**Kick-off: mobile high-dose-rate brachytherapy afterloader**

Radiotherapy departments want one treatment unit that they can wheel between rooms. We need a cart with a height-adjustable head that sends a radioactive source through any of 18 channels into the patient's applicators. The buyers are hospitals; their physicists will test every safety claim.

**Given interfaces**
- Iridium-192 source, 370 GBq, on a 0.9 mm steel cable with a 1.6 mm ball at its tail; a dummy cable of the same kind checks the path first
- Transfer tubes 3 mm outside
- 230 V mains, 200 W

**Treatment**
- Source reaches 1,350 mm beyond the outlet face, at 400 mm/s or more, placed within 1 mm
- No treatment with a tube loose
- If power fails, the source is home within 10 s unaided; staff can also bring it home by hand
- Source at rest: at most 10 µSv/h at 1 m, averaged over 100 cm²

**Moving and placing**
- At most 520 mm wide, 900 mm long, 1,100 mm high when lowered, and 135 kg
- Middle of the outlet face at 1,000 mm or lower, rising by at least 350 mm; full travel within 30 s
- One person pushes it, with hands 800 to 1,000 mm above the floor; the handle takes 250 N
- It stays upright under a sideways push of 150 N at the top of the head, at any height

**Setting**
- Indoors, 15 to 30 °C, wiped daily with mild detergent
- IEC 60601-1 and IEC 60601-2-17

**Business**
- 150 units a year
- Works cost aim €25,000 without the source
- We build medical equipment, with our own machine and sheet-metal shop. All tooling together may cost €150,000, and two fitters assemble each unit.

**Design reasoning**

## What the brief works out to

About 300 mm of path lies between the parked source and the face, so the drive must hold at least 1,350 + 300 = 1,650 mm of cable. Bare, 370 GBq gives about 41 mSv/h at 1 m. Reaching 10 µSv/h takes a factor of 4,100, or 3.6 tenth-value layers. The shield is therefore the heaviest item, and it rides on the lift of a narrow cart.

## The choices that shape the unit

| Choice | Alternative at the brief's limits | Chosen |
|---|---|---|
| Shield | Lead, 19 mm per tenth-value layer: 184 × 190 mm, 57 kg | Tungsten alloy, about 12 mm per layer: 116 × 120 mm, 22 kg |
| Cable store | One-turn drum: 1,650/π = 525 mm across, in a head about 207 mm high | 115 mm drum, five turns in a helical groove |
| Return without power | Spring pulling 60 N: takes 60 × 0.057/3 = 1.14 Nm of the stepper's 1.26 Nm on every run | Separate DC motor with its own battery |
| Lift screw | Ball screw, 5 mm lead: 461 N drives it back with 0.33 Nm, so it needs a brake | Tr16x4, lead angle 5.2°, held by friction in thread and gearhead, to be tested; the shorted motor only slows a creep |

## A shield with a way through it

The source parks in the middle of the tungsten. A straight guide would let radiation out along its bore, so the 3 mm guide tube swings 50° to each side of the park place. At least 40 mm of tungsten then lies across any ray. A 3 mm step in the joint between the halves blocks the direct line there.

The bends cost push. They add up to 260° in the safe and 76° in the channel selector. At a friction of 0.2, 29 N at the drum leaves about 9 N at the face; at 0.3, about 5 N.

## Pushing a 0.9 mm cable

The cable lies at a radius of 57 mm. The drum turns 1,815°, which pays out 1,806 mm and reaches about 1,500 mm beyond the face. A sprung flat belt holds the cable in its groove; without it, a pushed cable would lift off. An acetal shoe follows the groove and leads the cable into a nylon tube.

A NEMA 23 stepper drives each drum through a slip clutch and 3 to 1 gears:
- **Pushing:** 0.55 × 3/0.057 = 29 N
- **Pulling:** 1.2 × 3/0.057 = 63 N
- **Speed:** 500 mm/s needs 251 rpm at the motor

An encoder on the drum shaft shows when the clutch slips. A peg in a spiral groove stops the drum at both ends, whatever the processor commands. The dummy cable has the same drum, belt, stepper and gears, but no return motor.

## Home with no power and no processor

The return motor's clutch passes 2 Nm, or 105 N at the cable. Against a seized stepper it still pulls (2 − 0.55) × 3/0.057 = 76 N. At 140 rpm the cable moves 278 mm/s, so the full length takes 6.5 s; on the reserve pack alone the estimate is 8.5 s. A relay's resting contact starts the motor, with no chip in that circuit.

Under the hatch, each drive has a crank on a freewheel, so it can only wind in. Fifteen turns bring the source home.

## Eighteen tubes on one face

A hollow-shaft stepper turns an S-shaped tube behind a fixed plate, whose channels lie on a 39 mm radius. Most are 11° apart, a pitch of 7.5 mm, so the connectors are at most 7 mm thick. A light barrier watches each channel. The lock ring turns 2° and reaches its stop only if every connector is home; a Hall sensor confirms it.

## Raising 47 kg

The lifted mass is an estimated 47 kg, or 461 N. The motor gives 3.6 Nm at 225 rpm. At a screw efficiency of about 0.35, that is 2π × 3.6 × 0.35/0.004 ≈ 2,000 N at 15 mm/s. A double-row 3200 bearing takes thrust both ways, and a safety nut backs the main one.

The moving column slides on eight acetal pads in two rows 138 mm apart, with 0.4 mm of play. At the top of the stroke its lower end is 1 mm below the lower pads, so they stay fully covered.

## Cart and handle

Two fixed 200 mm wheels stand ahead and two braked castors behind. With 1,800 N of shock at one wheel, 67 mm outside the frame, the 20 mm axle sees 1,800 × 67/785 = 154 MPa.

The handle post is 75 × 25 × 2 mm tube. A push of 250 N acts 705 mm above its foot: 176 Nm, or 51 MPa. The two M8 screws carry 176/0.0125/2 = 7 kN each.

## What 150 a year allows

The tooling budget decides the covers. Six injection moulds go where seams, screw wells and collars need accuracy. The two large shells are formed over one-sided moulds, and small covers are printed without tools.

| Pieces | Material | Process and what it asks |
|---|---|---|
| Base frame | S235, mostly 15 mm | Laser cut, welded, powder coated; axle seats reamed in line after welding |
| Handle | S235 tube | Mitred, welded |
| Axle, gears | C45 | Turned; gears hobbed |
| Columns | 6063-T6 | Extruded with screw ports |
| Bulkheads, drive plates | 6061-T6 | Laser cut, drilled in jigs |
| Saddle | 6061-T6 | Milled |
| Drums | 6061-T6 | Turned, spiral milled |
| Channel plate, lock ring | Stainless 303 | Turned, drilled |
| Safe halves | Tungsten alloy | Bought sintered |
| Front, box, rear and pedestal covers, skirt | ABS V0 | Moulded, mostly 3 mm walls, 0.7° basic draft |
| Shell, chassis cover | ABS V0 | Vacuum formed, 4 mm, routed |
| Hatch, crown, wheel discs, arm cap | PA12 | Powder printed, painted |
| Pads, shoes | Acetal | Turned; milled |

Motors, clutches, bearings, castors, wheels, encoders and the medical power supply are bought.

## Leads

Mains passes a switch with breaker and an isolating transformer to a 24 V supply with two buffer batteries. A coiled cord climbs to the head in its own 28 mm square duct, clear of the screw. The leads of the cable drives and the channel selector stay in the head.

## Building and servicing

The sheet-metal shop welds and coats the base; the fitters then add lift drive, fixed column, chassis cover, wheels, rack, moving column and shell. Both cable drives are built on the bench; each drum goes in before its motors, so the pinions mesh one at a time. Head covers, rear housing and handle come last.

With the handle unbolted, the housing draws off rearward for batteries and fuses at any lift height. To change the source, the box cover comes off and a stop screw is sunk, which lets the drum run on and free the cable's tail.

## Verdicts

| Target | Verdict |
|---|---|
| 18 channels; given source, dummy cable and tubes | Met: 3 + 15 channels; 0.9 mm cables in 2 mm guides, 3 mm tubes in 3.1 mm connectors |
| Reach 1,350 mm | Length met: about 1,500 mm; push through applicators to be tested |
| 400 mm/s | To be tested; set for 500 mm/s |
| Within 1 mm | To be tested; the bends leave up to about 6.5 mm of lost motion, so every position is approached outward |
| No treatment with a loose tube | To be tested; ring stop and sensors provide it |
| Home in 10 s | To be tested; 8.5 s estimated on reserve |
| Home by hand | Met: 15 crank turns; 63 N at the cable takes 63 × 0.057/3/0.03 = 40 N by hand |
| 10 µSv/h at 1 m | To be tested; about 1 µSv/h through 54 mm, but near 19 µSv/h in thin rays through 40 mm. Their average over 100 cm² must be worked out first; if it exceeds 10, they need 3.613 × 12 = 43.4, so 44 mm |
| Width, length, lowered height | Met: 467 mm with brake pedals turned out, 787 mm, 980 mm |
| 135 kg | Met as drawn: 120 kg; the missing side feet may add 15 kg at most |
| Outlet height and rise | Met: 888 mm, 400 mm |
| Travel in 30 s | Met: 400/15 = 27 s |
| Pushed by one person | To be tested |
| Hand height; 250 N | Met: 895 mm; tube 51 MPa of S235's 235; screws 7,000/36.6 = 191 MPa, so they must be class 70 (450 MPa) |
| 150 N sideways | **Missed when raised:** 1,177 × 0.13/1.38 ≈ 110 N, with the centre of mass an estimated 0.13 m inside the tipping line. Lowered, about 155 N, to be tested |
| 230 V, 200 W | Voltage met; draw to be tested. The lift takes 24 × 5 = 120 W, but the supply's full 200 W output would draw more than 200 W, so its output must be limited |
| Temperature, cleaning, both standards | To be tested |
| €25,000; €150,000 tooling | Not costed; formed shells, printed covers and bought drives serve them. Mould and part prices, and the two fitters' hours at 150 a year, must be worked out |

The tipping shortfall is the price of a narrow track, and the unit must be lowered before it moves. Before release it needs side feet that let it withstand 150 N when raised: the tipping line must lie at least 150 × 1.38/1,177 = 0.176 m from the centre of mass, 46 mm further out than the wheels put it. The lift may rise only with the feet down, and they must stay locked until it is fully lowered. How they swing out, lock and report their position has to be worked out; the model still lacks the feet and both of these interlocks. The other weak spot is push at the face, which falls quickly if the guides become rough. Before release, the push that the tightest applicator needs must be measured; if it exceeds 5 N, the bends must be eased. The return motor's figures also depend on its maker's data, which must confirm speed and pull at 21.6 V.

design.py (build123d, millimetres) builds the pieces and their assembly, and ends with product, the parts list, where each made piece names the folder of its shop programs. Its other words: bodies: what moves as one, the first standing still; joins: how the copies of a body hold; joints: a tree, each at 0 in the pose drawn; stops: copies that meet at the end of a range; couples: gears, screws, belts and cables; followers: pushed along until they touch; rolls: how it runs on the floor; springs: their two ends; cables: drawn only; order: each copy with the way it comes from, and how far; show: about six seconds of the product at work; along: threaded on before the wire is fixed; yearly: how many are made in a year; spec: the ratings, loads, sizes and flows of such a product; drives: what moves each axis; tools: tool points with their payload. Part 1 of 6:

FILE: design.py
"""Mobile high-dose-rate brachytherapy afterloader: cart, lifting column and treatment head with 18 channels."""
from collections import namedtuple
from functools import cache
from math import acos, asin, atan2, cos, degrees, radians, sin, sqrt, tan

from build123d import *


SIDES = (-1, 1)  # -1 is the source drive's side
LOW = (Align.CENTER, Align.CENTER, Align.MIN)
HIGH = (Align.CENTER, Align.CENTER, Align.MAX)
FORE = (Align.MIN, Align.CENTER, Align.CENTER)
WALL, DRAFT = 3, 0.7  # of the moulded covers
COVE, SHUT_OFF = WALL / 2, 3  # the radius in their inside corners; the least lean of an edge along which a mould's halves shut on each other
SEAM = 0.6  # between two covers
EDGE_BREAK = 0.3  # on the cut edges of plates that a hand can reach
FAR = 700  # reach of a trimming cut

# ---- Cart. Origin on the floor under the column; the nose points to -x.
AXLE_X, AXLE_D, WHEEL_D, WHEEL_W, WHEEL_Y = -148, 20, 200, 44, 182
RIM_D, DISC_D, DISC_SINK, HUB_IN, HUB_OUT = 154, 136, 3, 1, 35  # the hub's faces, from the wheel's inner side
RIM_LEDGE, RIM_CATCH, CATCH_ANGLE, FINGER, PRY_NOTCH = 126, 9, 35, (26, 2, 12), (8, 2)  # three fingers of the hub disc snap behind the rim's ledge
RIM_WEB, GUARD_SCREW_R, GUARD_SEAT = 8, 48, 4  # the inner disc is screwed to the rim's web
CLIP_GROOVE_D, CLIP_GROOVE_W = 19, 1.3  # DIN 471 for a shaft of 20
WHEEL_PLAY = 1.2  # between each hub and its spacer: room for the welded frame's width, its coat and the nylon's swelling
CASTOR_X, CASTOR_Y, CASTOR_TOP, CASTOR_TRAIL, CASTOR_D, CASTOR_W, CASTOR_TURN = 210, 130, 140, 38, 100, 30, -80
FLOOR_FRONT, FLOOR_REAR, FLOOR_Y, FLOOR_Z, FLOOR_T = -146, 100, 137, 52, 25
FRAME_T, DECK_FRONT, DECK_Z, DECK_T, CASTOR_BOSS_D = 15, 58, 175, 15, 32
DECK_PLAN = ((DECK_FRONT, FLOOR_Y), (180, FLOOR_Y), (196, 146), (222, 144), (276, 45))
FRONT_BAR_W, FRONT_BAR_Y, FRONT_WALL_X, FRONT_WALL_TOP = 26, 152, -116, 140
FLOOR_TOP, DECK_TOP = FLOOR_Z + FLOOR_T, DECK_Z + DECK_T
SINK_FRONT, SINK_REAR, SINK_T, FINS, FIN_PITCH, FIN_W, FIN_H = -158, 25, 6, 14, 20.5, 9, 12
SINK_SLOTS, SINK_SLOT_W, SINK_SLOT_PITCH = 3, 6, 12

FORMED_WALL = 4
CHASSIS_RAKE, CHASSIS_HEEL = 17.5, (-43, 88)  # the lower edge rises to the rear from its corner behind the wheel
CHASSIS_SLOPE, CHASSIS_DECK, CHASSIS_KNEE = 14.5, 222, 123
CHASSIS_NOSE, CHASSIS_NOSE_R, CHASSIS_NOSE_LIP, TONGUE_Y, WHEEL_NOTCH = -181, 42, 52, 167, 6
CHASSIS_FACETS = (  # three points on each
    ((-63, 204, 172), (123, 167, 205), (-43, 208, 88)),
    ((-63, 203, 174), (123, 155, 222), (123, 167, 205)),
    ((123, 155, 222), (226, 132, 222), (123, 167, 205)),
    ((224, 147, 205), (282, 56, 222), (241, 147, 179)),
)
CHASSIS_TAIL, CHASSIS_TAIL_LEAN, CHASSIS_EDGE, ROUTER_R = 286, 24, 7, 5
CHASSIS_OPENING = ((-58, 72), (-14, 144), (8, 149), (31, 150.5), (125, 152), (125, 100), (212, 100), (212, 39), (274, 39))
HOOK_X, HOOK_Y, HOOK_PITCH, HOOK_T, HOOK_W, HOOK_REACH, HOOK_H = -132, 119, 32, 2, 20, 24, 13

SHELL_FRONT, SHELL_R, SHELL_REAR, SHELL_SHOULDER = -118, 148, 123, 16
SHELL_DRAFT = 1.5  # the sides open to the rear instead of closing in
SHELL_X, SHELL_FOOT, SHELL_TOE, SHELL_PULL, SHELL_SLOT = SHELL_FRONT + SHELL_R, 190, 204, 23, (-64, 95)
SHELL_BLOCK_Y, SHELL_BLOCK_Z, SHELL_BLOCK = 125, (310, 480), 22
SKIRT_TOP, SKIRT_X, SKIRT_R, SKIRT_LEDGE, SKIRT_END = 214, 24, 179, 7, 62
TOP_SLOPE, TOP_AT, TOP_RIM, TOP_REAR_RIM = 20, (207, 557), 6, 14
TOP_GAP, HOUSING_LIP = 0.3, 527.8  # the housing is open under the top, so that it draws off to the rear
TOP_PLAN = ((-101, 0), (-66, 88), (30, 131), (123, 127), (207, 114), (243, 0))
COLLAR_Z, COLLAR_R, COLLAR_TAPER, COLLAR_BLEND = 672, 87, 18, 5
HOUSING_PLAN = ((SHELL_REAR + SEAM, 148), (223, 127), (243, 50))
INLET_Y, INLET_Z, MAINS_SWITCH_Z, HOUSING_VENTS = 82, 264, 330, (360, 372, 384, 440, 452, 464)

RACK_X, RACK_T, RACK_Y, RACK_TOP, RACK_FOOT, RACK_FOOT_Y, RACK_WAIST = 60, 3, 132, 560, 205, 98, 34
RACK_POST_D, RACK_POST_END, RACK_POST_Y, RACK_POST_Z, RACK_WINDOW = 10, 216, 110, (240, 500), (-114, 440, 27)
BATTERY, BATTERY_TAB, BATTERY_X, STRAP_W, STRAP_T, STRAP_WINDOW = (65, 151, 94), (22.5, 60), 136, 44, 2, (32, 16)
TRANSFORMER_AT, TRANSFORMER_D, TRANSFORMER_H, EARTH_AT, EARTH_STACK = (-52, 352), 110, 58, (-112, 280), (0.5, 0.8)
SUPPLY_AT, SUPPLY = (66, 380), (97, 159, 38)
TIMER_AT, TIMER, TIMER_EARS = (58, 522), (70, 22, 50), [(-41, 0), (41, 0)]  # it takes the batteries off the supply
CONTROL_AT, CONTROL_BOARD, BOARD_T, BOARD_INSET = (-46, 484), (100, 140), 1.6, 5

POST_X, POST_W, POST_T, POST_WALL, POST_R, POST_KNEE, POST_RAKE = 258, 75, 25, 2, 3, 510, 18
NECK_L, ARM_L, ARM_CAP, BAR_AT, BAR_D, BAR_WALL, GRIP_D, GRIP_END, GRIP_CAP = 444, 108, 9, 81, 30, 2, 38, 162, 4
GRIP_COLLAR, GRIP_L, GRIP_BORE = (48, 32), 92, BAR_D - 1
POST_FOOT_H, POST_FOOT_UP, KEYS_AT, KEYS_L, KEYS_W, KEYS_H, KEY, KEY_PITCH = 25, 5, 60, 84, 42, 6, (22, 30), 38
UPPER_HOOK, LOWER_HOOK, CABLE_HOOK_REACH, CABLE_HOOK_PITCH = 192, 305, 38, 52
RIVET_NUTS = {3: (5, 9, 7, 0.8), 4: (6, 11, 9, 0.8), 6: (9, 15, 13, 1.5)}  # body, length, flange and its thickness

# ---- Lift
COLUMN_X, COLUMN_Y, COLUMN_WALL, COLUMN_FOOT, COLUMN_PORT, STROKE = 104, 128, 4, 112, (42, 54), 400
COLUMN_SCREW_Y, COLUMN_SCREW_Z = 59, 684
MAST_X, MAST_Y, MAST_WALL, MAST_TOP, MAST_CORNER, MAST_PORT, MAST_WINDOW = 88, 112, 6, 714, 19, (29, 41), 93
PORT_WALL = 7  # from the axis of a screw port
PAD_D, PAD_T, PAD_PEG, PAD_Z = 36, 3.8, 12, (531, 669)  # 0.4 of play across the column, more than the extrusions scatter
SLEEVE_D, SLEEVE_BORE, SLEEVE_H, SLEEVE_WEB, LIFT_BOLT_R = 64, 47, 128, 8, 27
LIFT_MOTOR_D, LIFT_MOTOR_L, LIFT_MOTOR_PILOT, LIFT_MOTOR_BOLT_R, LIFT_SHAFT = 45, 104, 22, 17, 8
THRUST_H, THRUST_CAP, THRUST_COLLAR_D, COUPLING_D, COUPLING_L, COUPLING_UP, COUPLING_SCREW = 56, 4, 20, 25, 28, 3, (8, 6)  # its screws: off the axis, and from its ends
SCREW_D, SCREW_LEAD, NUT_Z, NUT_FLANGE, NUT_L, NUT_SPIGOT, STOP_WASHER = 16, 4, 306, 8, 36, 4, (19, 4)  # Tr16x4
SCREW_TOP = NUT_Z + NUT_SPIGOT + STROKE
PUSH_D, PUSH_BORE, PUSH_BOLT_R = 40, 20, 15
HARNESS_D, CLIP_T, CLIP_REACH, CLIP_ANGLE, CLIP_Z = 6, 2.4, 9, 292, 36
DUCT, DUCT_WALL, DUCT_Z, COIL_R, COIL_TURNS = 28, 1, (280, 712), 9, 48  # the harness is a retractile cord, 288 long when shut, in a duct of its own
LIMIT_SENSOR, LIMIT_HOLES, LIMIT_EARLY, LIMIT_SETTING = (10, 28, 16), 19, 2, 3  # each has switched so far before the hard stop, and can be set up or down in its slots
HARNESS_Y = MAST_WALL + (DUCT - MAST_Y) / 2
CLIP_RISE = (HARNESS_D + CLIP_T) / 2
THRUST_Z = FLOOR_TOP + SLEEVE_H
THRUST_TOP = THRUST_Z + THRUST_H
SCREW_L = SCREW_TOP - THRUST_TOP

# ---- Head. Origin on the axis of the round cheeks.
HEAD_Z, NOSE_Z = 866, 22
ROUND_R, ROUND_Y, CHEEK_R, CHEEK_Y, CHIN_SLOPE = 114, 85, 99, 97, 17
BOSS_R, BOSS_Y, BOSS_ROOT, BADGE_D, BADGE_T, BADGE_SEAT = 33, 103, 1.2, 48, 5, 102.6
CROWN_X, CROWN_Y, CROWN_R = 14, 86.8, 70  # the grooved crown is a piece of its own, whose foot widens to the rear
NOSE_TIP, NOSE_TIP_R, NOSE_ROOT, NOSE_ROOT_R = -247, 69, -50, 74
BOX_FRONT, BOX_SEAM, BOX_REAR, BOX_Y, BOX_REAR_Y = 39, 76, 236, 133, 115
BOX_TOP, BOX_FALL, BOX_BOTTOM, BOX_EDGE, BOX_LIP = 88, 3, -119, 10, 260
CAP_PLAN = ((BOX_REAR + SEAM, BOX_REAR_Y), (266, 107), (284, 62))
VENTS, VENT_PITCH, VENT_TOP, VENT_Y, VENT = 9, 9, 62, 84, (22, 3)
PANEL_Y, PANEL_TOP, PANEL_SLOPE, PANEL_L, PANEL_FOOT, PANEL_BOW = 58, (273, 74), 19, 53, (299, -7), 9
PANE, PANE_AT, PANE_T, STOP_KEY, PANEL_BOARD, PANEL_SCREW_Y = (36, 96), 23, 1.5, (12, 30, 4), (26, 104), 47
PANEL_POST, KEY_BODY, KEY_BRIDGE, LAMP_WINDOW, LAMP_AT = (2.3, 7, 9), (7, 22, 9), (34, 3), (12, 20), (4, 28)
HATCH_T, HATCH_X, HATCH_A, HATCH_B, HATCH_RIM, HATCH_SINK, HATCH_LEDGE = 15, 159, 72, 117, 17, 8, 4
HATCH_WAY, HATCH_LAP, HATCH_OPEN = (110, 204), 5, 165  # the opening's front and rear edge, the hatch's lap over its ends, and how far it swings
WINDOW_FRONT, WINDOW_T, BUTTON_X, BUTTON_R, MAGNET_AT = 119, 3, 216, 20, (216, 14)
HINGE_X, HINGE_Z, HINGE_D, KNUCKLE_R, GROOVES, GROOVE_PITCH, GROOVE_W = 62, 103.6, 2, 3.4, 11, 14, 7
SADDLE_FRONT, SADDLE_REAR, SADDLE_Y, SADDLE_Z, SADDLE_TOP, SADDLE_HEEL = -87, 150, 73, -144, -66, (26, 16)
SADDLE_WALL, SADDLE_FLOOR, SADDLE_CORNER, HEAD_EARTH_X = 6, 12, 11, -34
SADDLE_LOW = BOX_BOTTOM - SEAM

SAFE_FRONT, SAFE_REAR, SAFE_D, SAFE_SLEEVE_D, BULKHEAD_T = -56, 64, 116, 132, 12
BULKHEAD_Y, BULKHEAD_WINDOW, SIDE_BAR_T, SIDE_BAR_Z = SADDLE_Y - SADDLE_WALL, (-104, 44, 30), 6, (-25, 9)
CABLE_D, TUBE_D, TUBE_BORE, TUBE_R, GUIDE_REAR, GUIDE_PARK_Y = 0.9, 3, 2, 18, SAFE_REAR + 5, 4
GUIDE_SWING, GUIDE_LOOPS = 50, ((21, 10), (12.5, 20))  # the source guide's angle each side of the park place; how far out the crest, and the angle back, of its rear and front loop
CHECK_EXIT_Y, CHECK_JOG, GUIDE_SEAT, TUBE_MOUTH = 8, (15, 36), 3, TUBE_D - 0.2  # the check cable's guide passes the source by, with two bends of this angle and radius
JUNCTION_L, JUNCTION_Y, JUNCTION_H, JUNCTION_LID, MERGE_L, REFERENCE_AT, OUTLET_SEAT = 40, 20, 14, 6, 24, 29.5, 7
JUNCTION_TOP, SEAT_D, MERGE_AT, CHECK_SLIT = TUBE_BORE / 2, TUBE_D + 0.1, GUIDE_SEAT + 1, 1.2  # the check cable's groove comes in as a slit under the lid, too low for a tail ball
APERTURE, SAFE_STEP = 1.9, (37, 43, 3)  # of the light barrier; radii and height of the step in the safe's joint
JUNCTION_X, PARK_X = SAFE_FRONT - BULKHEAD_T, (SAFE_FRONT + SAFE_REAR) / 2

RING_D, RING_FACE, RING_L, RING_WEB, RING_WALL, RING_HOLE, RING_TURN, CENTRE_D = 116, -272, 27, 4, 3, 44, 2, 61
CHANNEL_R, CHANNEL_BORE, SOCKET_D, SOCKET_DEPTH, CATCH_D, WIDE_MOUTH = 39, 2.1, 6, 12, 6.4, (7.4, 1.5)  # one connector fits all; the first three holes have a wider mouth
RING_INDEX, INDEX_W, INDEX_DEPTH = ((52, 0), (55, 0)), 1, 0.3  # the engraved mark by which the ring is seen to be open or locked
WIDE_CHANNELS = [15 + 16 * k for k in range(3)]  # degrees from the top
CHANNELS = WIDE_CHANNELS + [64 + 11 * k for k in range(15)]
PLATE_T, PLATE_ROOM, PLATE_STEP_D, STOP_PIN_R, RING_SEAL, SEAL_GROOVE = 19, 6, 60, 26.5, (106, 1.5), (107.4, 2)
GRIP_SHEET_T, GRIP_HOLE, RING_SENSOR, RING_MAGNET = 1, 5.4, (46, 128), (3, 2)  # the ring's magnet comes over a Hall sensor only when it is fully locked
BODY_X, BODY_D, BODY_BORE, BODY_WEB, BODY_TIE_R, BODY_LEAD_ANGLE = -140, 110, 92, 8, 39, 70
PILLAR_D, PILLAR_SPIGOT, DOWEL_ANGLES = 12, (8, 4), (160, 320)
PLATE_X = RING_FACE + RING_WEB + PLATE_ROOM + PLATE_T
INDEX_MOTOR, INDEX_MOTOR_L, INDEX_SHAFT_L, INDEX_PILOT, INDEX_HOLES = 42, 30, 20, 22, 31  # NEMA 17
ROTOR_X, ROTOR_D, ROTOR_DISC, ROTOR_SCREW_AT, S_TUBE_AT, S_TUBE_R, S_TUBE_ANGLE = -149, 22, (88, 9), 6, 15.5, 20, 38
ANGLE_RING, ANGLE_RING_AT, READ_HEAD, READ_HEAD_AT, READ_HEAD_HOLES = (20, 44, 3.5), 9.5, (22, 20, 10), -25, [(-5, -6), (-5, 6)]
SENSOR_RING = (62, 107, 7.6)  # bore, outside, slot

# ---- Cable drives. u and v run along x and z from a drum's axis, w outward from the head's middle
DRUM_X, DRUM_D, DRUM_W, DRUM_IN, DRUM_WEB, DRUM_GROOVE, DRUM_FLANK, DRUM_LEAD, DRUM_BOLT_R = 160, 115, 25, 5, 13, 1, 5, 2, 14.5
DRUM_REACH, TAIL_WRAP = 1815, 120  # degrees: 1,806 mm of cable, of which 300 lie between the park place and the face; and what then is still wound on, under the belt
OVERRUN, STOP_SCREW = 10, (4, 8, 1)  # a drum has room to coast each end, up to the spiral's end and to a screw that stands in the spiral: its size, and how far inward of the middle
DRUM_EXCHANGE = DRUM_REACH + TAIL_WRAP + 15  # only with the box cover off and that screw sunk by a key does the source drum run on to here, and let go of the cable's tail
TAIL_BALL, TAIL_R, TAIL_MAGNET = 1.6, 56.6, (1.5, 2)
SPIRAL_OUT, SPIRAL_PITCH, SPIRAL_W, SPIRAL_DEPTH, STOP_ARM_DROP, STOP_ARM_W, STOP_PEG_D = 54.5, 2.8, 2, 3, 36, 14, 3.5  # a peg runs in this groove of the drum's face, and ends its travel
SPIRAL_IN = SPIRAL_OUT - SPIRAL_PITCH * DRUM_REACH / 360
CABLE_R = (DRUM_D - DRUM_GROOVE) / 2
DRUM_Z, DRUM_MID = NOSE_Z - CABLE_R, DRUM_IN + DRUM_W / 2
MODULE, GEAR_TEETH, PINION_TEETH, GEAR_IN, GEAR_W, TOOTH_LEAD_IN, BACKLASH = 1, 72, 24, 31, 8, 0.6, 0.1
DRIVE_IN, DRIVE_T, DRIVE_BOTTOM, ROOF_POST, ROOF_POST_X = 44, 10, -113, 15, (92, 214)
DRIVE_OUT = DRIVE_IN + DRIVE_T
HUB_D, HUB_SPIGOT, HUB_L, HUB_BOLT_R, ENCODER_L = 38, 24, 20, 15.5, 16
STEPPER, STEPPER_L, STEPPER_PILOT, STEPPER_HOLES, STEPPER_FLANGE, MOTOR_SHAFT = 56.4, 56, 38.1, 47.14, 5, 6.35  # NEMA 23
CLUTCH_SLEEVE, CLUTCH_PACK, CLUTCH_HUB = (12, 9), (32, 15), (18, 21)  # diameter and end of each
PUSH_TORQUE, PULL_TORQUE = 0.55, 1.2  # Nm at which the clutch slips: the cable is pushed with 29 N at most, and pulled with 63
RETURN_TORQUE = 2  # Nm: 105 N at the cable, and still 76 N if it must slip the clutch of a seized stepper
RETURN_D, RETURN_L, RETURN_PILOT, RETURN_EARS, EAR_T = 48, 56, 28, [(0, -31), (0, 31)], 3
RETURN_CLUTCH_L, WORM_OFFSET, WORM_CASE, RETURN_CAN = 30, 22, (14, -14, 22), (36, 57)  # the worm's case: diameter, from and to; its motor: diameter and length
STEPPER_ANGLE, RETURN_ANGLE, CRANK_ANGLE = 270, 0, 90
GEARBOX, GEARBOX_TOP, GEARBOX_EARS, GEARBOX_RATIO = (32, 26), 24, [(-22, 0), (22, 0)], 1  # it turns the cranks' axes upright, under the hatch
TRAY_Z, TRAY_T, TRAY_WALL, TRAY_SCREW_X, TRAY_SHAFT_HOLE = 50, 2.5, 2, (115, 199), 11  # it shuts the drives off from the opening under the hatch
CRANK_W, CRANK_Z, CRANK_D, CRANK_T, CRANK_THROW = 67, TRAY_Z + TRAY_T + 1, 76, 11, 30  # 15 turns wind the source home; the hand needs 0.63 of the cable's pull
KNOB_D, KNOB_L, KNOB_PIVOT, KNOB_TONGUE, KNOB_STUD = 14, 62, 8, (6, 8, 9.5), (5, 9)  # it lies flat under the hatch, and folds up to stand 50 above the roof
CRANK_KEY, KEYWAYS, CRANK_CLIP = (2, 7), (1.2, 1), (7.6, 0.9, 0.8)  # DIN 6885 key, with its ways in shaft and ring; DIN 471 for a shaft of 8
LATCH, LATCH_NOSE, LATCH_EARS, LATCH_R, BOLT_D, BOLT_STROKE, BOLT_HOLE = (14, 20, 30), 8, [(0, -13), (0, 13)], 26.5, 5, 4, (11, 93.5)  # the gear's hole, and its angle
MICROSWITCH, SWITCH_AT, SWITCH_HOLES, SWITCH_TRAVEL, SWITCH_LEAD = (16, 28, 10.3), (-70.3, -6), [(-5.15, -11.1), (5.15, 11.1)], (-2, 0.6), (-72, -28)  # V3
RESERVE, RESERVE_AT, RESERVE_EARS = (44, 96, 22), (52, 0), [(0, -54), (0, 54)]
SHOE_U, SHOE_TOP, SHOE_W, SHOE_GAP, SHOE_SEAT = (-39, -11), 73, 22, 0.5, 7  # so long on its rail that it would lock only at a friction of 0.6
SHOE_RAILS, RAIL_L, RAIL_IN, RAIL_PLAY, RAIL_SLOT = [(-33, 67), (-21, 67)], 50, 1, 0.08, 1  # the first guides it; the second, in a slot, keeps it from turning
SHOE_MOUTH = (-18, 58.2, 2.5)  # its lip, the roof that keeps the cable down from the belt to there, and the corner between them
SHOE_RIB, RIB_R, RIB_ANGLE = 0.8, DRUM_D / 2 - DRUM_GROOVE + 0.2, 120  # a rib along its sole runs in the empty groove, and keeps it in line with the cable
BELT_W, BELT_T, ROLLER_D, ROLLER_ORBIT, ROLLER_MOUTH, ROLLER_FLANGE, PIN_D = 20, 2, 16, 68.5, 150, 1.5, 6
ROLLER_L = BELT_W + 0.6 + 2 * ROLLER_FLANGE
ROLLER_IN = DRUM_MID - ROLLER_L / 2
LEVER_T, LEVER_REACH, LEVER_DROP, LEVER_RISE, SPRING_ANCHOR, SPRING_D, SPRING_WIRE, SPRING_W = 4, 30, 8.5, 19, -32, 9, 1.4, 34
SPRING_COILS, SPRING_STRETCH = 23, 12.3  # 41 N, and 36 N in the belt: more than the clutch lets the cable be pushed with
SOCKETS = {  # where the leads plug into the boards
    "Control board": {"supply": (42, -38), "console": (43, 22), "keys": (43, 44), "lift motor": (-42, -50), "harness": (-42, -4), "lower limit": (-43, 28), "upper limit": (-43, 44)},
    "Drive board": {"harness": (-24, -27), "indexer": (3, -28), "channels": (27, -29), "source stepper": (-59, -16), "link": (-59, 0), "source encoder": (-59, 15),
                    "check stepper": (59, -14), "angle": (59, 1), "check encoder": (59, 15), "reference": (-24, 29), "panel": (0, 29), "detector": (24, 29)},
    "Panel board": {"panel": (0, 30), "stop key": (-9, 0)},
    "Return board": {"return motor": (-36, -14), "link": (-14, -15), "reserve": (36, -14), "latch": (-36, 14), "park switch": (-20, 14)},
    "Channel board": {"channels": (0, 42)},
}
SPRING_PIN_L, ANCHOR_PIN_L, PIN_NECK = 12, 20, 2.5
THRUST_BEARING, ROTOR_BEARING, DRUM_BEARING, ROLLER_BEARING, FREEWHEEL = (10, 30, 14), (8, 16, 5), (10, 19, 5), (6, 13, 5), (8, 22, 9)  # 3200, 688, 6800, 686, CSK8P
DRIVE_BOARD, DRIVE_BOARD_Z, DRIVE_BOARD_HOLES, CAP_SCREW_Z = (130, 68), -59, 55, (-102, -16)
RETURN_BOARD, RETURN_BOARD_Z = (110, 40), 18


# ================================================================ Drawing aids
def polar(r, angle):
    return r * cos(radians(angle)), r * sin(radians(angle))


def rounded(vector):
    return [round(v, 3) + 0 for v in vector]


def around(r, count, first=0):
    return [polar(r, first + 360 * k / count) for k in range(count)]


def corners(x, y):
    return [(sx * x, sy * y) for sx in SIDES for sy in SIDES]


def mirrored(half):
    """A closed outline that is symmetric about the x axis, from its points on one side."""
    return [(x, -y) for x, y in half if y] + list(reversed(half))


def sloped(x, z, rise, drop=0):
    """The plane through (x, z) that rises toward +x by an angle, lowered square to itself by drop."""
    c, s = polar(1, rise)
    return Plane((x, 0, z), x_dir=(c, 0, s), z_dir=(-s, 0, c)).offset(-drop)


def flanks(y, x=0, lean=DRAFT):
    """The upright planes through (x, -y) and (x, y) that open toward +x by an angle."""
    c, s = polar(1, lean)
    return [Plane((x, side * y, 0), z_dir=(-s, side * c, 0)) for side in SIDES]


def keep_below(*planes):
    for plane in planes:
        split(bisect_by=plane, keep=Keep.BOTTOM)


def keep_above(*planes):
    for plane in planes:
        split(bisect_by=plane, keep=Keep.TOP)


def frame(at, z, x=None):
    return Plane(at, x_dir=x, z_dir=z).location


def block(x0, x1, y0, y1, z0, z1, mode=Mode.ADD):
    with Locations(((x0 + x1) / 2, (y0 + y1) / 2, (z0 + z1) / 2)):
        Box(abs(x1 - x0), abs(y1 - y0), abs(z1 - z0), mode=mode)


def peg(d, z0, z1, at=(0, 0), mode=Mode.ADD):
    with Locations((*at, min(z0, z1))):
        Cylinder(d / 2, abs(z1 - z0), align=LOW, mode=mode)


def rod(d, at, along, length, mode=Mode.ADD):
    with Locations(frame(at, along)):
        Cylinder(d / 2, length, align=LOW, mode=mode)


def cone(d, at, along, length, mode=Mode.ADD):
    """A boss or a well, which widens from d by the draft."""
    with Locations(frame(at, along)):
        Cone(d / 2, d / 2 + length * tan(radians(DRAFT)), length, align=LOW, mode=mode)


def hexagon(flats, z0, z1, mode=Mode.ADD):
    with BuildSketch(Plane.XY.offset(z0)) as section:
        RegularPolygon(flats / 2, 6, major_radius=False)
    extrude(section.sketch, z1 - z0, mode=mode)


def turned(profile):
    """Revolves a profile of (diameter, z) points about z; a third number is the corner's chamfer."""
    with BuildSketch(Plane.XZ) as section:
        Polygon(*chamfered(profile), align=None)
    revolve(section.sketch, Axis.Z)


def chamfered(profile):
    """The (radius, z) points of a turned profile with its chamfers worked out."""
    points, out = [Vector(p[0] / 2, p[1]) for p in profile], []
    for k, (point, given) in enumerate(zip(points, profile)):
        beside = (points[k - 1], points[(k + 1) % len(points)])
        out += [point + (p - point).normalized() * given[2] for p in beside] if len(given) > 2 else [point]
    return [(p.X, p.Y) for p in out]


def ring(bore, outside, length, edge=None):
    edge = (edge,) if edge else ()
    return [(bore, 0), (outside, 0, *edge), (outside, length, *edge), (bore, length)]


# ================================================================ Where the pieces stand
HEAD = Pos(0, 0, HEAD_Z)
CHASSIS = sloped(*CHASSIS_HEEL, CHASSIS_RAKE)
CHASSIS_TOP = sloped(CHASSIS_KNEE, CHASSIS_DECK, CHASSIS_SLOPE)
BOX_ROOF = sloped(BOX_SEAM, BOX_TOP, -BOX_FALL)
PANEL = sloped(*PANEL_TOP, -PANEL_SLOPE)
NECK = sloped(POST_X, POST_KNEE, -POST_RAKE).location
ARM = NECK * Pos(0, 0, NECK_L)
BAR = ARM * Pos(BAR_AT, 0, -POST_T / 2)
RACK_BACK = RACK_X + RACK_T
UP, DOWN, REAR, FRONT = (0, 0, 1), (0, 0, -1), (1, 0, 0), (-1, 0, 0)
MOTOR_ORBIT = MODULE * (GEAR_TEETH + PINION_TEETH) / 2
STEPPER_AT, RETURN_AT, CRANK_AT = (polar(MOTOR_ORBIT, angle) for angle in (STEPPER_ANGLE, RETURN_ANGLE, CRANK_ANGLE))
ROLLER_CORNER = -polar(ROLLER_ORBIT, ROLLER_MOUTH)[0]
ROLLERS = [(0, ROLLER_ORBIT), (ROLLER_CORNER, ROLLER_ORBIT), (ROLLER_CORNER, -ROLLER_CORNER), (-ROLLER_CORNER, -ROLLER_CORNER), polar(ROLLER_ORBIT, ROLLER_MOUTH)]
TENSIONER, FIXED_ROLLERS = ROLLERS[1], ROLLERS[:1] + ROLLERS[2:]
LEVER_AT = (TENSIONER[0] - LEVER_REACH, TENSIONER[1] - LEVER_DROP)
SPRING_ENDS = [(u, LEVER_AT[1] + LEVER_RISE) for u in (SPRING_ANCHOR, LEVER_AT[0])]
LEVER_OUT = DRIVE_IN - 0.5
STOP_ARM_AT = (-(SPIRAL_OUT + SPIRAL_IN) / 2, -STOP_ARM_DROP)
STOP_SWING = degrees(atan2((SPIRAL_OUT - SPIRAL_IN) / 2, STOP_ARM_DROP))
STOP_ARM_L = STOP_ARM_DROP / cos(radians(STOP_SWING))
PEG_PARKED = {-1: SPIRAL_OUT, 1: SPIRAL_IN}  # the drums face each other, so their pegs start at opposite ends
DRUM_PARKED = {-1: 0, 1: (DRUM_REACH - 180) % 360}
NOSE_LEAD, ANGLE_LEAD = polar(BODY_D / 2 - 6, BODY_LEAD_ANGLE), (5 - BODY_BORE / 2, 0)
CHANNEL_AT = [polar(CHANNEL_R, -angle) for angle in CHANNELS]


def on_chassis(x, y, up=0):
    return CHASSIS_TOP.location * Pos((x - CHASSIS_KNEE) / cos(radians(CHASSIS_SLOPE)), y, up)


def on_rack(y, z, out=0):
    return frame((RACK_BACK + out, y, z), REAR, (0, 1, 0))


def on_housing(side, z):
    """On the slanted rear face of the housing, with z pointing out."""
    (x1, y1), (x2, y2) = HOUSING_PLAN[1:]
    return frame((x1 + (x2 - x1) * (y1 - INLET_Y) / (y1 - y2), side * INLET_Y, z), (y1 - y2, side * (x2 - x1), 0), UP)


def on_nose(x, turn=0):
    """On the nose's axis, with z pointing forward and x up, or turned toward the channels."""
    return frame((x, 0, HEAD_Z + NOSE_Z), FRONT, UP) * Rot(0, 0, -turn)


def on_drive(side, at, w, turn=0):
    """On a cable drive, with z pointing outward."""
    return frame((DRUM_X + at[0], side * w, HEAD_Z + DRUM_Z + at[1]), (0, side, 0), REAR) * Rot(0, 0, turn)


def flat_on_drive(side, at, w_in, w_out):
    """A flat piece that both drives share: its x and y stay u and v."""
    return frame((DRUM_X + at[0], w_out if side > 0 else -w_in, HEAD_Z + DRUM_Z + at[1]), (0, -1, 0), REAR)


def on_wheel(side, out=0):
    return frame((AXLE_X, side * (WHEEL_Y + out), WHEEL_D / 2), (0, side, 0), REAR)


def on_castor(side):
    return Pos(CASTOR_X, side * CASTOR_Y, CASTOR_TOP) * Rot(0, 0, CASTOR_TURN)


def both_drives(at, w, turn=0):
    return [on_drive(s, at, w, turn) for s in SIDES]


def on_drums(w):
    """On both drums' axes, as they are parked."""
    return [on_drive(s, (0, 0), w, DRUM_PARKED[s] - 90 * s) for s in SIDES]


def on_crank(side, up=0):
    return HEAD * Pos(DRUM_X, side * CRANK_W, CRANK_Z + up)


def on_spiral(angle, aside=0):
    """The point of the stop peg's groove that lies so many degrees from the source's park place, or one beside it."""
    return polar(SPIRAL_OUT + aside - SPIRAL_PITCH * angle / 360, 90 - angle)


def wound(side, back):
    """Angle and height on the drum of the cable that lies so many degrees behind the place where it leaves."""
    angle = side * back - DRUM_PARKED[side]
    return angle, DRUM_W / 2 + DRUM_LEAD * (angle / 360 + {-1: 3, 1: -2}[side])


TAILS = [wound(s, DRUM_REACH + TAIL_WRAP) for s in SIDES]  # a ball on the cable's tail lies in a pocket, on a magnet; the belt keeps it there
TAKE_OFF = {s: DRUM_IN + wound(s, 0)[1] for s in SIDES}
RIB_Z = SHOE_W / 2 + DRUM_LEAD * (RIB_ANGLE - 90) / 360
STOP_SCREW_LEAD = degrees(sqrt(((STOP_SCREW[0] + SPIRAL_W) / 2) ** 2 - STOP_SCREW[2] ** 2) / SPIRAL_IN)  # from the peg's middle to the screw's, as they meet
STOP_SCREWS = [drum * Pos(*on_spiral(DRUM_REACH + OVERRUN + STOP_SCREW_LEAD, -STOP_SCREW[2])) for drum in on_drums(DRUM_IN + DRUM_W)]
ROLLER_BEARINGS = [on_drive(s, at, ROLLER_IN + w) for s in SIDES for at in ROLLERS for w in (0, ROLLER_L - ROLLER_BEARING[2])]
FLIP = Rot(180, 0, 0)
PINION_SEATS = [(-1, CRANK_AT), (1, CRANK_AT), (-1, RETURN_AT)]
PINION_TURN = 180 / PINION_TEETH  # half a tooth, to mesh
MAST_FACES = [((MAST_X / 2 * s, 0), (s, 0, 0)) for s in SIDES] + [((0, MAST_Y / 2 * s), (0, s, 0)) for s in SIDES]
LIMIT_INSET = LIMIT_EARLY + LIMIT_SENSOR[0] / 2
LIMIT_Z = (NUT_Z - NUT_FLANGE + LIMIT_INSET, NUT_Z - NUT_FLANGE + STROKE - LIMIT_INSET)  # before each end, the nut's flange has covered all the lower sensor's face, or left all the upper's
LIMITS = [frame((MAST_WALL - MAST_X / 2, 0, z), REAR, UP) for z in LIMIT_Z]
JUNCTION = HEAD * Pos(JUNCTION_X, 0, NOSE_Z)
ROTOR = on_nose(ROTOR_X, CHANNELS[0])
PLATE = on_nose(PLATE_X)
BODY_L = BODY_X - PLATE_X
ROTOR_L = ROTOR_X - PLATE_X - 0.5
OUTLET_L = JUNCTION_X - JUNCTION_L + OUTLET_SEAT - ROTOR_X + S_TUBE_AT - 0.3
GUIDE_FRONT = JUNCTION_X - GUIDE_SEAT + 0.1
PILLARS, RIM_R = around(BODY_TIE_R, 4, 45), BODY_BORE / 2 + 3.5
SHOES = [flat_on_drive(s, (0, 0), TAKE_OFF[s] - SHOE_W / 2, TAKE_OFF[s] + SHOE_W / 2) for s in SIDES]
POCKETS = [drum * frame((*polar(TAIL_R, angle), z), (*polar(1, angle), 0)) for drum, (angle, z) in zip(on_drums(DRUM_IN), TAILS)]
EARTHS = [on_rack(*EARTH_AT), HEAD * Pos(HEAD_EARTH_X, HARNESS_Y, SADDLE_Z + SADDLE_FLOOR) * Rot(0, 0, -90)]

# Loose leads, each from the tip of its plug; the cords are coiled over the post's knee and under the lower hook.
TRANSFER_TUBES = [
    [(188, -175, 445), (230, -155, 570), (270, -130, 635), (295, -100, 705), (297, -72, 752), (302, -25, 785), (305, 35, 765), (322, 65, 560), (365, 55, 500), (370, 0, 460), (308, -95, 460), (335, -118, 355), (378, -140, 192)],
    [(218, -165, 445), (246, -135, 570), (250, -105, 650), (260, -70, 715), (268, -15, 735), (285, 48, 700), (327, 62, 535), (350, 15, 445), (308, -88, 445), (297, -102, 385), (277, -112, 294)],
    [(223, -170, 290), (238, -150, 490), (248, -118, 625), (262, -80, 720), (243, -35, 738), (220, -62, 705), (246, -85, 650), (298, -85, 595), (317, -88, 520), (312, -106, 472), (350, -125, 460), (402, -125, 460),
     (430, -90, 485), (390, -10, 520), (340, 68, 560), (315, 82, 500), (305, 86, 410)],
    [(250, -145, 433), (258, -110, 595), (270, -62, 710), (235, -15, 730), (210, -50, 695), (190, -70, 670), (150, -110, 662), (180, -135, 637), (225, -94, 660), (264, -92, 615), (266, -114, 560), (271, -130, 471)],
]
MAINS_CORD = [(300, 96, 300), (283, 78, 460), (260, 54, 556), (252, 0, 580), (256, -47, 556), (270, -52, 440), (281, -46, 315), (282, 0, 287), (281, 46, 315), (272, 50, 440), (258, 46, 540), (250, 0, 565), (258, -47, 535),
              (295, -54, 440), (345, -62, 340), (370, -62, 255), (335, -65, 220), (318, -52, 275), (365, -50, 328), (396, -70, 278), (355, -85, 215), (300, -94, 232)]
CONTROL_CORD = [(345, 60, 330), (310, 62, 470), (262, 66, 570), (240, 0, 590), (248, -62, 568), (280, -66, 440), (296, -52, 322), (294, 0, 286), (296, 54, 320), (288, 62, 440), (250, 58, 552), (238, 0, 572), (252, -60, 548),
                (300, -70, 420), (345, -45, 315), (378, -25, 262), (368, 60, 245), (335, 104, 262)]


def hanging(lead):
    """The plug at the start of a lead, with z pointing along it."""
    return frame(lead[0], Vector(lead[1]) - Vector(lead[0]))


PLACES = {
    "Floor plate": [Pos(0, 0, FLOOR_Z)],
    "Side plate": [frame((0, y, 0), (0, -1, 0), REAR) for y in (FRAME_T - FLOOR_Y, FLOOR_Y)],
    "Rear wall": [frame((FLOOR_REAR - FRAME_T, 0, FLOOR_TOP), REAR, (0, 1, 0))],
    "Front wall": [frame((FRONT_WALL_X, 0, FLOOR_TOP), REAR, (0, 1, 0))],
    "Deck": [Pos(0, 0, DECK_Z)],
    "Front bar": [on_chassis(HOOK_X, 0, -FORMED_WALL - FRAME_T)],
    "Castor boss": [Pos(CASTOR_X, s * CASTOR_Y, CASTOR_TOP) for s in SIDES],
    "Heat sink": [Pos(0, 0, FLOOR_Z)],
    "Axle": [frame((AXLE_X, 0, WHEEL_D / 2), (0, 1, 0), REAR)],
    "Axle spacer": [on_wheel(s, FLOOR_Y - WHEEL_Y) for s in SIDES],
    "Tyre": [on_wheel(s) for s in SIDES],
    "Rim": [on_wheel(s) for s in SIDES],
    "Hub disc": [on_wheel(s, WHEEL_W - DISC_SINK) for s in SIDES],
    "Inner disc": [on_wheel(s, DISC_SINK) * FLIP for s in SIDES],
    "Circlip": [on_wheel(s, HUB_OUT + 0.15) for s in SIDES],
    "Castor stem": [on_castor(s) for s in SIDES],
    "Castor fork": [on_castor(s) for s in SIDES],
    "Castor wheel": [on_castor(s) * frame((CASTOR_TRAIL, 0, CASTOR_D / 2 - CASTOR_TOP), (0, 1, 0), REAR) for s in SIDES],
    "Chassis cover": [CHASSIS.location],
    "Hook": [on_chassis(HOOK_X, s * HOOK_Y) for s in SIDES],
    "Skirt": [Pos(0, 0, 0)],
    "Shell": [Pos(0, 0, 0)],
    "Shell block": [Pos(RACK_X, s * SHELL_BLOCK_Y, z) * Rot(90 - 90 * s, 0, 0) for z in SHELL_BLOCK_Z for s in SIDES],
    "Pedestal top": [Pos(0, 0, 0)],
    "Rear housing": [Pos(0, 0, 0)],
    "Rack": [Pos(RACK_X, 0, DECK_TOP)],
    "Rack post": [on_rack(s * RACK_POST_Y, z) for z in RACK_POST_Z for s in SIDES],
    "Battery": [Pos(BATTERY_X + s * BATTERY[0] / 2, 0, DECK_TOP + RACK_T) for s in SIDES],
    "Battery strap": [Pos(BATTERY_X, 0, DECK_TOP + RACK_T)],
    "Fuse link": [Pos(BATTERY_X, BATTERY_TAB[1], DECK_TOP + RACK_T + BATTERY[2])],
    "Transformer": [on_rack(*TRANSFORMER_AT)],
    "Toothed washer": EARTHS,
    "Earth lug": [p * Pos(0, 0, EARTH_STACK[0]) for p in EARTHS],
    "Earth nut": [on_rack(*EARTH_AT, -RACK_T) * FLIP],
    "Grommet": [on_rack(*RACK_WINDOW[:2])],
    "Harness clip": [frame((*polar(SLEEVE_D / 2, CLIP_ANGLE), THRUST_Z + CLIP_Z), (*polar(1, CLIP_ANGLE), 0), (*polar(1, CLIP_ANGLE - 90), 0))],
    "Harness gland": [HEAD * Pos(0, HARNESS_Y, SADDLE_Z + SADDLE_FLOOR)],
    "Power supply": [on_rack(*SUPPLY_AT)],
    "Battery relay": [on_rack(*TIMER_AT)],
    "Control board": [on_rack(*CONTROL_AT, 10)],
    "Mains gland": [on_housing(-1, INLET_Z)],
    "Gland nut": [on_housing(-1, INLET_Z) * Pos(0, 0, -WALL) * FLIP],

    "Socket nut": [on_housing(1, INLET_Z) * Pos(0, 0, -WALL) * FLIP],
    "Mains switch": [on_housing(-1, MAINS_SWITCH_Z)],
    "Control socket": [on_housing(1, INLET_Z)],
    "Control plug": [on_housing(1, INLET_Z), hanging(CONTROL_CORD)],
    "Bonding pin": [on_housing(1, MAINS_SWITCH_Z)],
    "Bonding nut": [on_housing(1, MAINS_SWITCH_Z) * Pos(0, 0, -WALL) * FLIP],
    "Post": [Pos(POST_X, 0, DECK_TOP)],
    "Post foot": [Pos(POST_X, 0, DECK_TOP + POST_FOOT_UP)],  # leaves room for the weld
    "Neck": [NECK],
    "Arm": [ARM],
    "Arm cap": [ARM * Pos(ARM_L, 0, 0)],
    "Crossbar": [BAR * Rot(90, 0, 0)],
    "Grip collar": [BAR * Rot(-90 * s, 0, 0) * Pos(0, 0, POST_W / 2 + 0.5) for s in SIDES],
    "Grip": [BAR * Rot(-90 * s, 0, 0) * Pos(0, 0, GRIP_END - GRIP_L) for s in SIDES],
    "Grip cap": [BAR * Rot(-90 * s, 0, 0) * Pos(0, 0, GRIP_END) for s in SIDES],
    "Key bezel": [ARM * Pos(KEYS_AT, 0, POST_T / 2)],
    "Lift key": [ARM * Pos(KEYS_AT + s * KEY_PITCH / 2, 0, POST_T / 2 + 2) for s in SIDES],
    "Cable hook": [NECK * frame((POST_T / 2, 0, UPPER_HOOK), REAR, UP), frame((POST_X + POST_T / 2, 0, LOWER_HOOK), REAR, DOWN)],
    "Fixed column": [Pos(0, 0, FLOOR_TOP)],
    "Slide pad": [frame((*at, z), way) for z in PAD_Z for at, way in MAST_FACES],
    "Limit sensor": LIMITS[:1],
    "Top limit sensor": LIMITS[1:],
    "Harness duct": [Pos(0, HARNESS_Y, DUCT_Z[0])],
    "Motor sleeve": [Pos(0, 0, FLOOR_TOP)],
    "Lift motor": [Pos(0, 0, THRUST_Z - SLEEVE_WEB)],
    "Lift motor shaft": [Pos(0, 0, THRUST_Z - SLEEVE_WEB)],
    "Coupling": [Pos(0, 0, THRUST_Z + COUPLING_UP)],
    "Thrust housing": [Pos(0, 0, THRUST_Z)],
    "Thrust cap": [Pos(0, 0, THRUST_TOP)],
    "Thrust outer ring": [Pos(0, 0, THRUST_TOP - THRUST_BEARING[2])],
    "Thrust inner ring": [Pos(0, 0, THRUST_TOP - THRUST_BEARING[2])],
    "Thrust collar": [Pos(0, 0, THRUST_TOP)],
    "Lock nut": [Pos(0, 0, THRUST_TOP - THRUST_BEARING[2]) * FLIP],
    "Lead screw": [Pos(0, 0, THRUST_TOP)],
    "Stop washer": [Pos(0, 0, SCREW_TOP)],
    "Lift nut": [Pos(0, 0, NUT_Z)],
    "Push tube": [Pos(0, 0, NUT_Z)],
    "Moving column": [Pos(0, 0, COLUMN_FOOT)],
    "Saddle": [HEAD * Pos(0, 0, SADDLE_Z)],
    "Front bulkhead": [HEAD * frame((JUNCTION_X, 0, 0), REAR, (0, 1, 0))],
    "Rear bulkhead": [HEAD * frame((SAFE_REAR, 0, 0), REAR, (0, 1, 0))],
    "Side bar": [HEAD * frame((0, y, 0), (0, -1, 0), REAR) for y in (-BULKHEAD_Y, BULKHEAD_Y + SIDE_BAR_T)],
    "Safe sleeve": [on_nose(SAFE_REAR)],
    **{name: [HEAD * Pos(0, 0, NOSE_Z)] for name in ("Safe half", "Safe top half", "Guide tube", "Check tube")},
    "Junction": [JUNCTION],
    "Junction lid": [JUNCTION * Pos(0, 0, JUNCTION_TOP)],
    "Reference lamp": [JUNCTION * Pos(-REFERENCE_AT, 0, JUNCTION_TOP + JUNCTION_LID + 1) * FLIP],
    "Reference sensor": [JUNCTION * Pos(-REFERENCE_AT, 0, -JUNCTION_H - 1)],
    "Outlet tube": [on_nose(JUNCTION_X - JUNCTION_L + OUTLET_SEAT)],
    "Radiation detector": [on_nose(JUNCTION_X) * Pos(42, 0, 0)],
    "Indexer pillar": [on_nose(JUNCTION_X) * Pos(*at) for at in PILLARS],
    "Indexer body": [on_nose(BODY_X)],
    "Indexer motor": [on_nose(BODY_X)],
    "Indexer shaft": [on_nose(BODY_X, CHANNELS[0])],
    "Indexer rotor": [ROTOR],
    "Indexer tube": [ROTOR],
    "Angle ring": [ROTOR * Pos(0, 0, ANGLE_RING_AT)],
    "Read head": [on_nose(BODY_X - BODY_WEB) * Pos(READ_HEAD_AT, 0, 0)],
    "Plate dowel": [PLATE * Pos(*polar(RIM_R, angle), -5.5) for angle in DOWEL_ANGLES],
    "Rotor outer ring": [PLATE],
    "Rotor inner ring": [PLATE],
    "Channel plate": [PLATE],
    "Ring seal": [PLATE * Pos(0, 0, PLATE_T / 2)],
    "Stop pin": [PLATE * Pos(0, STOP_PIN_R, PLATE_T + PLATE_ROOM + RING_WEB - 10.5)],
    "Grip sheet": [PLATE * Pos(0, 0, PLATE_T)],
    "Channel board": [PLATE * Pos(0, 0, PLATE_T + GRIP_SHEET_T)],
    "Lock ring": [on_nose(RING_FACE + RING_L)],
    "Ring magnet": [PLATE * Pos(*polar(RING_SENSOR[0], RING_SENSOR[1] + RING_TURN), PLATE_T + PLATE_ROOM)],
    "Centre cap": [on_nose(RING_FACE - 0.2)],
    "Drive plate": [flat_on_drive(s, (0, 0), DRIVE_IN, DRIVE_OUT) for s in SIDES],
    "Drum hub": both_drives((0, 0), DRIVE_OUT),
    "Drum outer ring": [on_drive(s, (0, 0), w) for s in SIDES for w in (DRIVE_IN + 1, DRIVE_OUT + HUB_L - 5)],
    "Drum inner ring": [on_drive(s, (0, 0), w) for s in SIDES for w in (DRIVE_IN + 1, DRIVE_OUT + HUB_L - 5)],
    "Drum shaft": on_drums(GEAR_IN + GEAR_W),
    "Drum gear": on_drums(GEAR_IN),
    "Drum": on_drums(DRUM_IN),
    "Tail ball": POCKETS,
    "Tail magnet": [p * Pos(0, 0, -TAIL_BALL / 2 - TAIL_MAGNET[1]) for p in POCKETS],
    "Shoe": SHOES,
    "Shoe rail": [on_drive(s, at, RAIL_IN) for s in SIDES for at in SHOE_RAILS],
    "Encoder": both_drives((0, 0), DRIVE_OUT + HUB_L),
    "Code wheel": both_drives((0, 0), DRIVE_OUT + HUB_L),
    "Stepper": both_drives(STEPPER_AT, DRIVE_OUT),
    "Stepper shaft": both_drives(STEPPER_AT, DRIVE_OUT, PINION_TURN),
    "Source clutch": [on_drive(-1, STEPPER_AT, GEAR_IN, PINION_TURN)],
    "Check clutch": [on_drive(1, STEPPER_AT, GEAR_IN, PINION_TURN)],
    "Clutch pinion": both_drives(STEPPER_AT, GEAR_IN, PINION_TURN),
    "Return motor": [on_drive(-1, RETURN_AT, DRIVE_OUT)],
    "Return shaft": [on_drive(-1, RETURN_AT, DRIVE_OUT, PINION_TURN)],
    "Pinion": [on_drive(s, at, GEAR_IN, PINION_TURN) for s, at in PINION_SEATS],
    "Crank gearbox": [on_drive(s, CRANK_AT, DRIVE_OUT, 90 + 90 * s) for s in SIDES],
    "Gearbox input": both_drives(CRANK_AT, DRIVE_OUT, PINION_TURN),
    "Gearbox output": [on_crank(s) for s in SIDES],
    "Freewheel outer ring": [on_crank(s) for s in SIDES],
    "Freewheel inner ring": [on_crank(s) for s in SIDES],
    "Source crank": [on_crank(-1)],
    "Check crank": [on_crank(1)],
    "Crank key": [on_crank(s, FREEWHEEL[2] / 2) * frame((FREEWHEEL[0] / 2 - KEYWAYS[0], 0, 0), REAR, UP) for s in SIDES],
    "Crank clip": [on_crank(s, FREEWHEEL[2] + 0.05) for s in SIDES],
    "Knob fork": [on_crank(s, CRANK_T) * Pos(-CRANK_THROW, 0, 0) for s in SIDES],
    "Crank knob": [on_crank(s, CRANK_T + KNOB_PIVOT) * frame((-CRANK_THROW, 0, 0), REAR, UP) for s in SIDES],
    "Crank tray": [HEAD * Pos(0, 0, TRAY_Z)],
    "Park latch": [on_drive(-1, (-LATCH_R, 0), DRIVE_OUT)],
    "Latch bolt": [on_drive(-1, (-LATCH_R, 0), DRIVE_OUT)],
    "Park switch": [on_drive(-1, SWITCH_AT, DRIVE_IN)],
    "Switch plunger": [on_drive(-1, (SWITCH_AT[0], 0), DRIVE_IN - MICROSWITCH[2] / 2)],
    "Reserve pack": [on_drive(1, RESERVE_AT, DRIVE_OUT)],
    "Roller pin": [on_drive(s, at, DRIVE_IN) for s in SIDES for at in FIXED_ROLLERS],
    "Tension pin": both_drives(TENSIONER, LEVER_OUT - LEVER_T),
    "Roller": [on_drive(s, at, ROLLER_IN) for s in SIDES for at in ROLLERS],
    "Roller outer ring": ROLLER_BEARINGS,
    "Roller inner ring": ROLLER_BEARINGS,
    "Roller clip": [on_drive(s, at, ROLLER_IN - 0.925) for s in SIDES for at in ROLLERS],
    "Tension lever": [flat_on_drive(s, LEVER_AT, LEVER_OUT - LEVER_T, LEVER_OUT) for s in SIDES],
    "Stop arm": [flat_on_drive(s, STOP_ARM_AT, LEVER_OUT - LEVER_T, LEVER_OUT) * Rot(0, 0, 90 - s * STOP_SWING) for s in SIDES],
    "Stop peg": [on_drive(s, (-PEG_PARKED[s], 0), LEVER_OUT - LEVER_T) for s in SIDES],
    "Lever pivot": [on_drive(s, at, DRIVE_IN) for s in SIDES for at in (LEVER_AT, STOP_ARM_AT)],
    "Anchor pin": both_drives(SPRING_ENDS[0], SPRING_W - PIN_NECK),
    "Spring pin": both_drives(SPRING_ENDS[1], SPRING_W - PIN_NECK),
    "Tension spring": [on_drive(s, SPRING_ENDS[0], SPRING_W) * frame((1.5, 0, 0), REAR, UP) for s in SIDES],
    "Belt": [flat_on_drive(s, (0, 0), DRUM_MID - BELT_W / 2, DRUM_MID + BELT_W / 2) for s in SIDES],
    "Drive board": [HEAD * frame((BOX_REAR + 6, 0, DRIVE_BOARD_Z), REAR, (0, 1, 0))],
    "Return board": [HEAD * frame((BOX_REAR + 6, 0, RETURN_BOARD_Z), REAR, (0, 1, 0))],
    "Front cover": [HEAD],
    "Crown": [HEAD],
    "Badge": [HEAD * frame((0, s * BADGE_SEAT, 0), (0, s, 0)) for s in SIDES],
    "Box cover": [HEAD],
    "Rear cap": [HEAD],
    "Panel pane": [HEAD * PANEL.location * Pos(PANE_AT, 0, -PANE_T)],
    "Stop key": [HEAD * PANEL.location * Pos(PANE_AT, 0, -PANE_T)],
    "Panel post": [HEAD * PANEL.location * Pos(PANE_AT - 2, s * PANEL_SCREW_Y, -WALL - PANEL_POST[2]) for s in SIDES],
    "Panel board": [HEAD * PANEL.location * Pos(PANE_AT - 2, 0, -WALL - PANEL_POST[2] - BOARD_T)],
    "Hatch": [HEAD * BOX_ROOF.location],
    "Hatch window": [HEAD * BOX_ROOF.location * Pos(0, 0, HATCH_T - HATCH_SINK - WINDOW_T)],
    "Hinge pin": [HEAD * frame((HINGE_X, 0, HINGE_Z), (0, 1, 0))],
    "Magnet": [HEAD * BOX_ROOF.location * Pos(MAGNET_AT[0] - BOX_SEAM, s * MAGNET_AT[1], z) for z in (-WALL - 3, 0.1) for s in SIDES],
    "Tube connector": [hanging(tube[::way]) for tube in TRANSFER_TUBES for way in (1, -1)],
    "Mains plug": [hanging(MAINS_CORD)],
}
PLACES |= {
    "Rivet nut M3": [PLACES["Key bezel"][0] * Pos(s * (KEYS_L / 2 - 5.5), 0) for s in SIDES],
    "Rivet nut M4": [hook * Pos(0, s * CABLE_HOOK_PITCH / 2) for hook in PLACES["Cable hook"] for s in SIDES],
    "Rivet nut M6": [on_rack(*TRANSFORMER_AT, -RACK_T) * FLIP],
}


# ================================================================ Screws, and the holes that they need
# A fixing: the screw, its places (z points out of the work, origin under the head), the layers that it
# passes with their thickness (the last has the thread), and the depth of the well in which its head sits.
Fixing = namedtuple("Fixing", "screw places layers well", defaults=[0])
Bore = namedtuple("Bore", "at along d depth tap tap_depth countersink ream point", defaults=[0, 0, 0, 0, False])
PITCH = {3: 0.5, 4: 0.7, 5: 0.8, 6: 1, 8: 1.25, 12: 1.75, 16: 1.5}  # M16 is the glands' fine thread
CORE = {3: 2.5, 4: 3.3, 5: 4.2, 6: 5, 8: 6.8, 12: 10.2, 16: 14.5}
CLEARANCE = {2.9: 3.2, 3: 3.4, 3.5: 4, 4: 4.5, 5: 5.5, 6: 6.6, 8: 9}
CAP_HEAD = {3: 5.5, 4: 7, 5: 8.5, 6: 10, 8: 13}
SOCKET = {3: 2.5, 4: 3, 5: 4, 6: 5, 8: 6}
SCREW_KINDS = {"ISO4762": "Cap screw", "ISO7380": "Button screw", "ISO10642": "Countersunk screw", "ISO4026": "Set screw", "TAPPING": "Tapping screw", "standoff": "Standoff"}
STUD = {3: 5, 4: 6, 5: 8}  # threaded end of a standoff


def pattern(place, points, z=0):
    return [place * Pos(x, y, z) for x, y in points]


def facing(way, points):
    return [frame(p, way) for p in points]


def on_each(name, points, z=0):
    return [screw for place in PLACES[name] for screw in pattern(place, points, z)]


def in_head(way, points):
    return [HEAD * frame(p, way) for p in points]


def radial(place, r, z):
    return place * frame((r, 0, z), REAR, UP)


DRIVE_Y = DRIVE_IN + DRIVE_T / 2
BULKHEAD_XS = (("Front bulkhead", JUNCTION_X + BULKHEAD_T / 2), ("Rear bulkhead", SAFE_REAR + BULKHEAD_T / 2))
SLEEVE_BOLTS = corners(*polar((SAFE_D + SAFE_SLEEVE_D) / 4, 70))
CONTROL_HOLES = corners(CONTROL_BOARD[0] / 2 - BOARD_INSET, CONTROL_BOARD[1] / 2 - BOARD_INSET)
DRIVE_HOLES = corners(DRIVE_Y, DRIVE_BOARD_HOLES / 2)
RETURN_HOLES, LIMIT_SCREWS = [(s * DRIVE_Y, 0) for s in SIDES], [(0, s * LIMIT_HOLES / 2) for s in SIDES]
CHANNEL_SCREWS, GUARD_GRIP = [polar(36, angle) for angle in (15, 115)], GUARD_SEAT + (WHEEL_W - RIM_WEB) / 2 - DISC_SINK
SUPPLY_HOLES = [(0, s * 39) for s in SIDES]
COVER_POSTS = [(170, s * 114) for s in SIDES]
ROOF_SCREWS = [(x - BOX_SEAM, s * DRIVE_Y) for x in ROOF_POST_X for s in SIDES]
DRIVE_TOP = BOX_ROOF.offset(-WALL - 0.1 - ROOF_POST)
BADGE_POST = BOSS_Y - WALL - BULKHEAD_Y - SIDE_BAR_T

FIXINGS = {
    "mast": Fixing("ISO10642 M8x45", facing(DOWN, [(x, y, FLOOR_Z) for x, y in corners(*MAST_PORT)]), [("Floor plate", FLOOR_T), ("Fixed column", FAR)]),
    "sleeve": Fixing("ISO10642 M5x35", facing(DOWN, [(x, y, FLOOR_Z) for x, y in around(LIFT_BOLT_R + 0.5, 4, 45)]), [("Floor plate", FLOOR_T), ("Motor sleeve", FAR)]),
    "sink": Fixing("ISO4762 M5x16", facing(DOWN, [(x, s * 5 * FIN_PITCH, FLOOR_Z - SINK_T) for x in (-120, 0) for s in SIDES]), [("Heat sink", SINK_T), ("Floor plate", FLOOR_T)]),
    "inner discs": Fixing("TAPPING 3.5x25", on_each("Inner disc", around(GUARD_SCREW_R, 3, 90), GUARD_SEAT), [("Inner disc", GUARD_GRIP), ("Rim", RIM_WEB)], 3),
    "hooks": Fixing("ISO7380 M4x16", [p * Pos(0, s * HOOK_PITCH / 2, HOOK_T) for p in PLACES["Hook"] for s in SIDES], [("Hook", HOOK_T), ("Chassis cover", FORMED_WALL), ("Front bar", FRAME_T)]),
    "cover posts": Fixing("standoff M5x28", facing(UP, [(*p, DECK_TOP) for p in COVER_POSTS]), [("Deck", DECK_T)]),
    "cover": Fixing("ISO7380 M5x12", facing(UP, [(*p, CHASSIS_DECK) for p in COVER_POSTS]), [("Chassis cover", FORMED_WALL), (None, 0)]),
    "rack": Fixing("ISO4762 M5x12", facing(UP, [(x, s * 88, DECK_TOP + RACK_T) for x in (84, 190) for s in SIDES]), [("Rack", RACK_T), ("Deck", DECK_T)]),
    "strap": Fixing("ISO4762 M5x16", facing(UP, [(BATTERY_X, s * 90, DECK_TOP + RACK_T + STRAP_T) for s in SIDES]), [("Battery strap", STRAP_T), ("Rack", RACK_T), ("Deck", DECK_T)]),
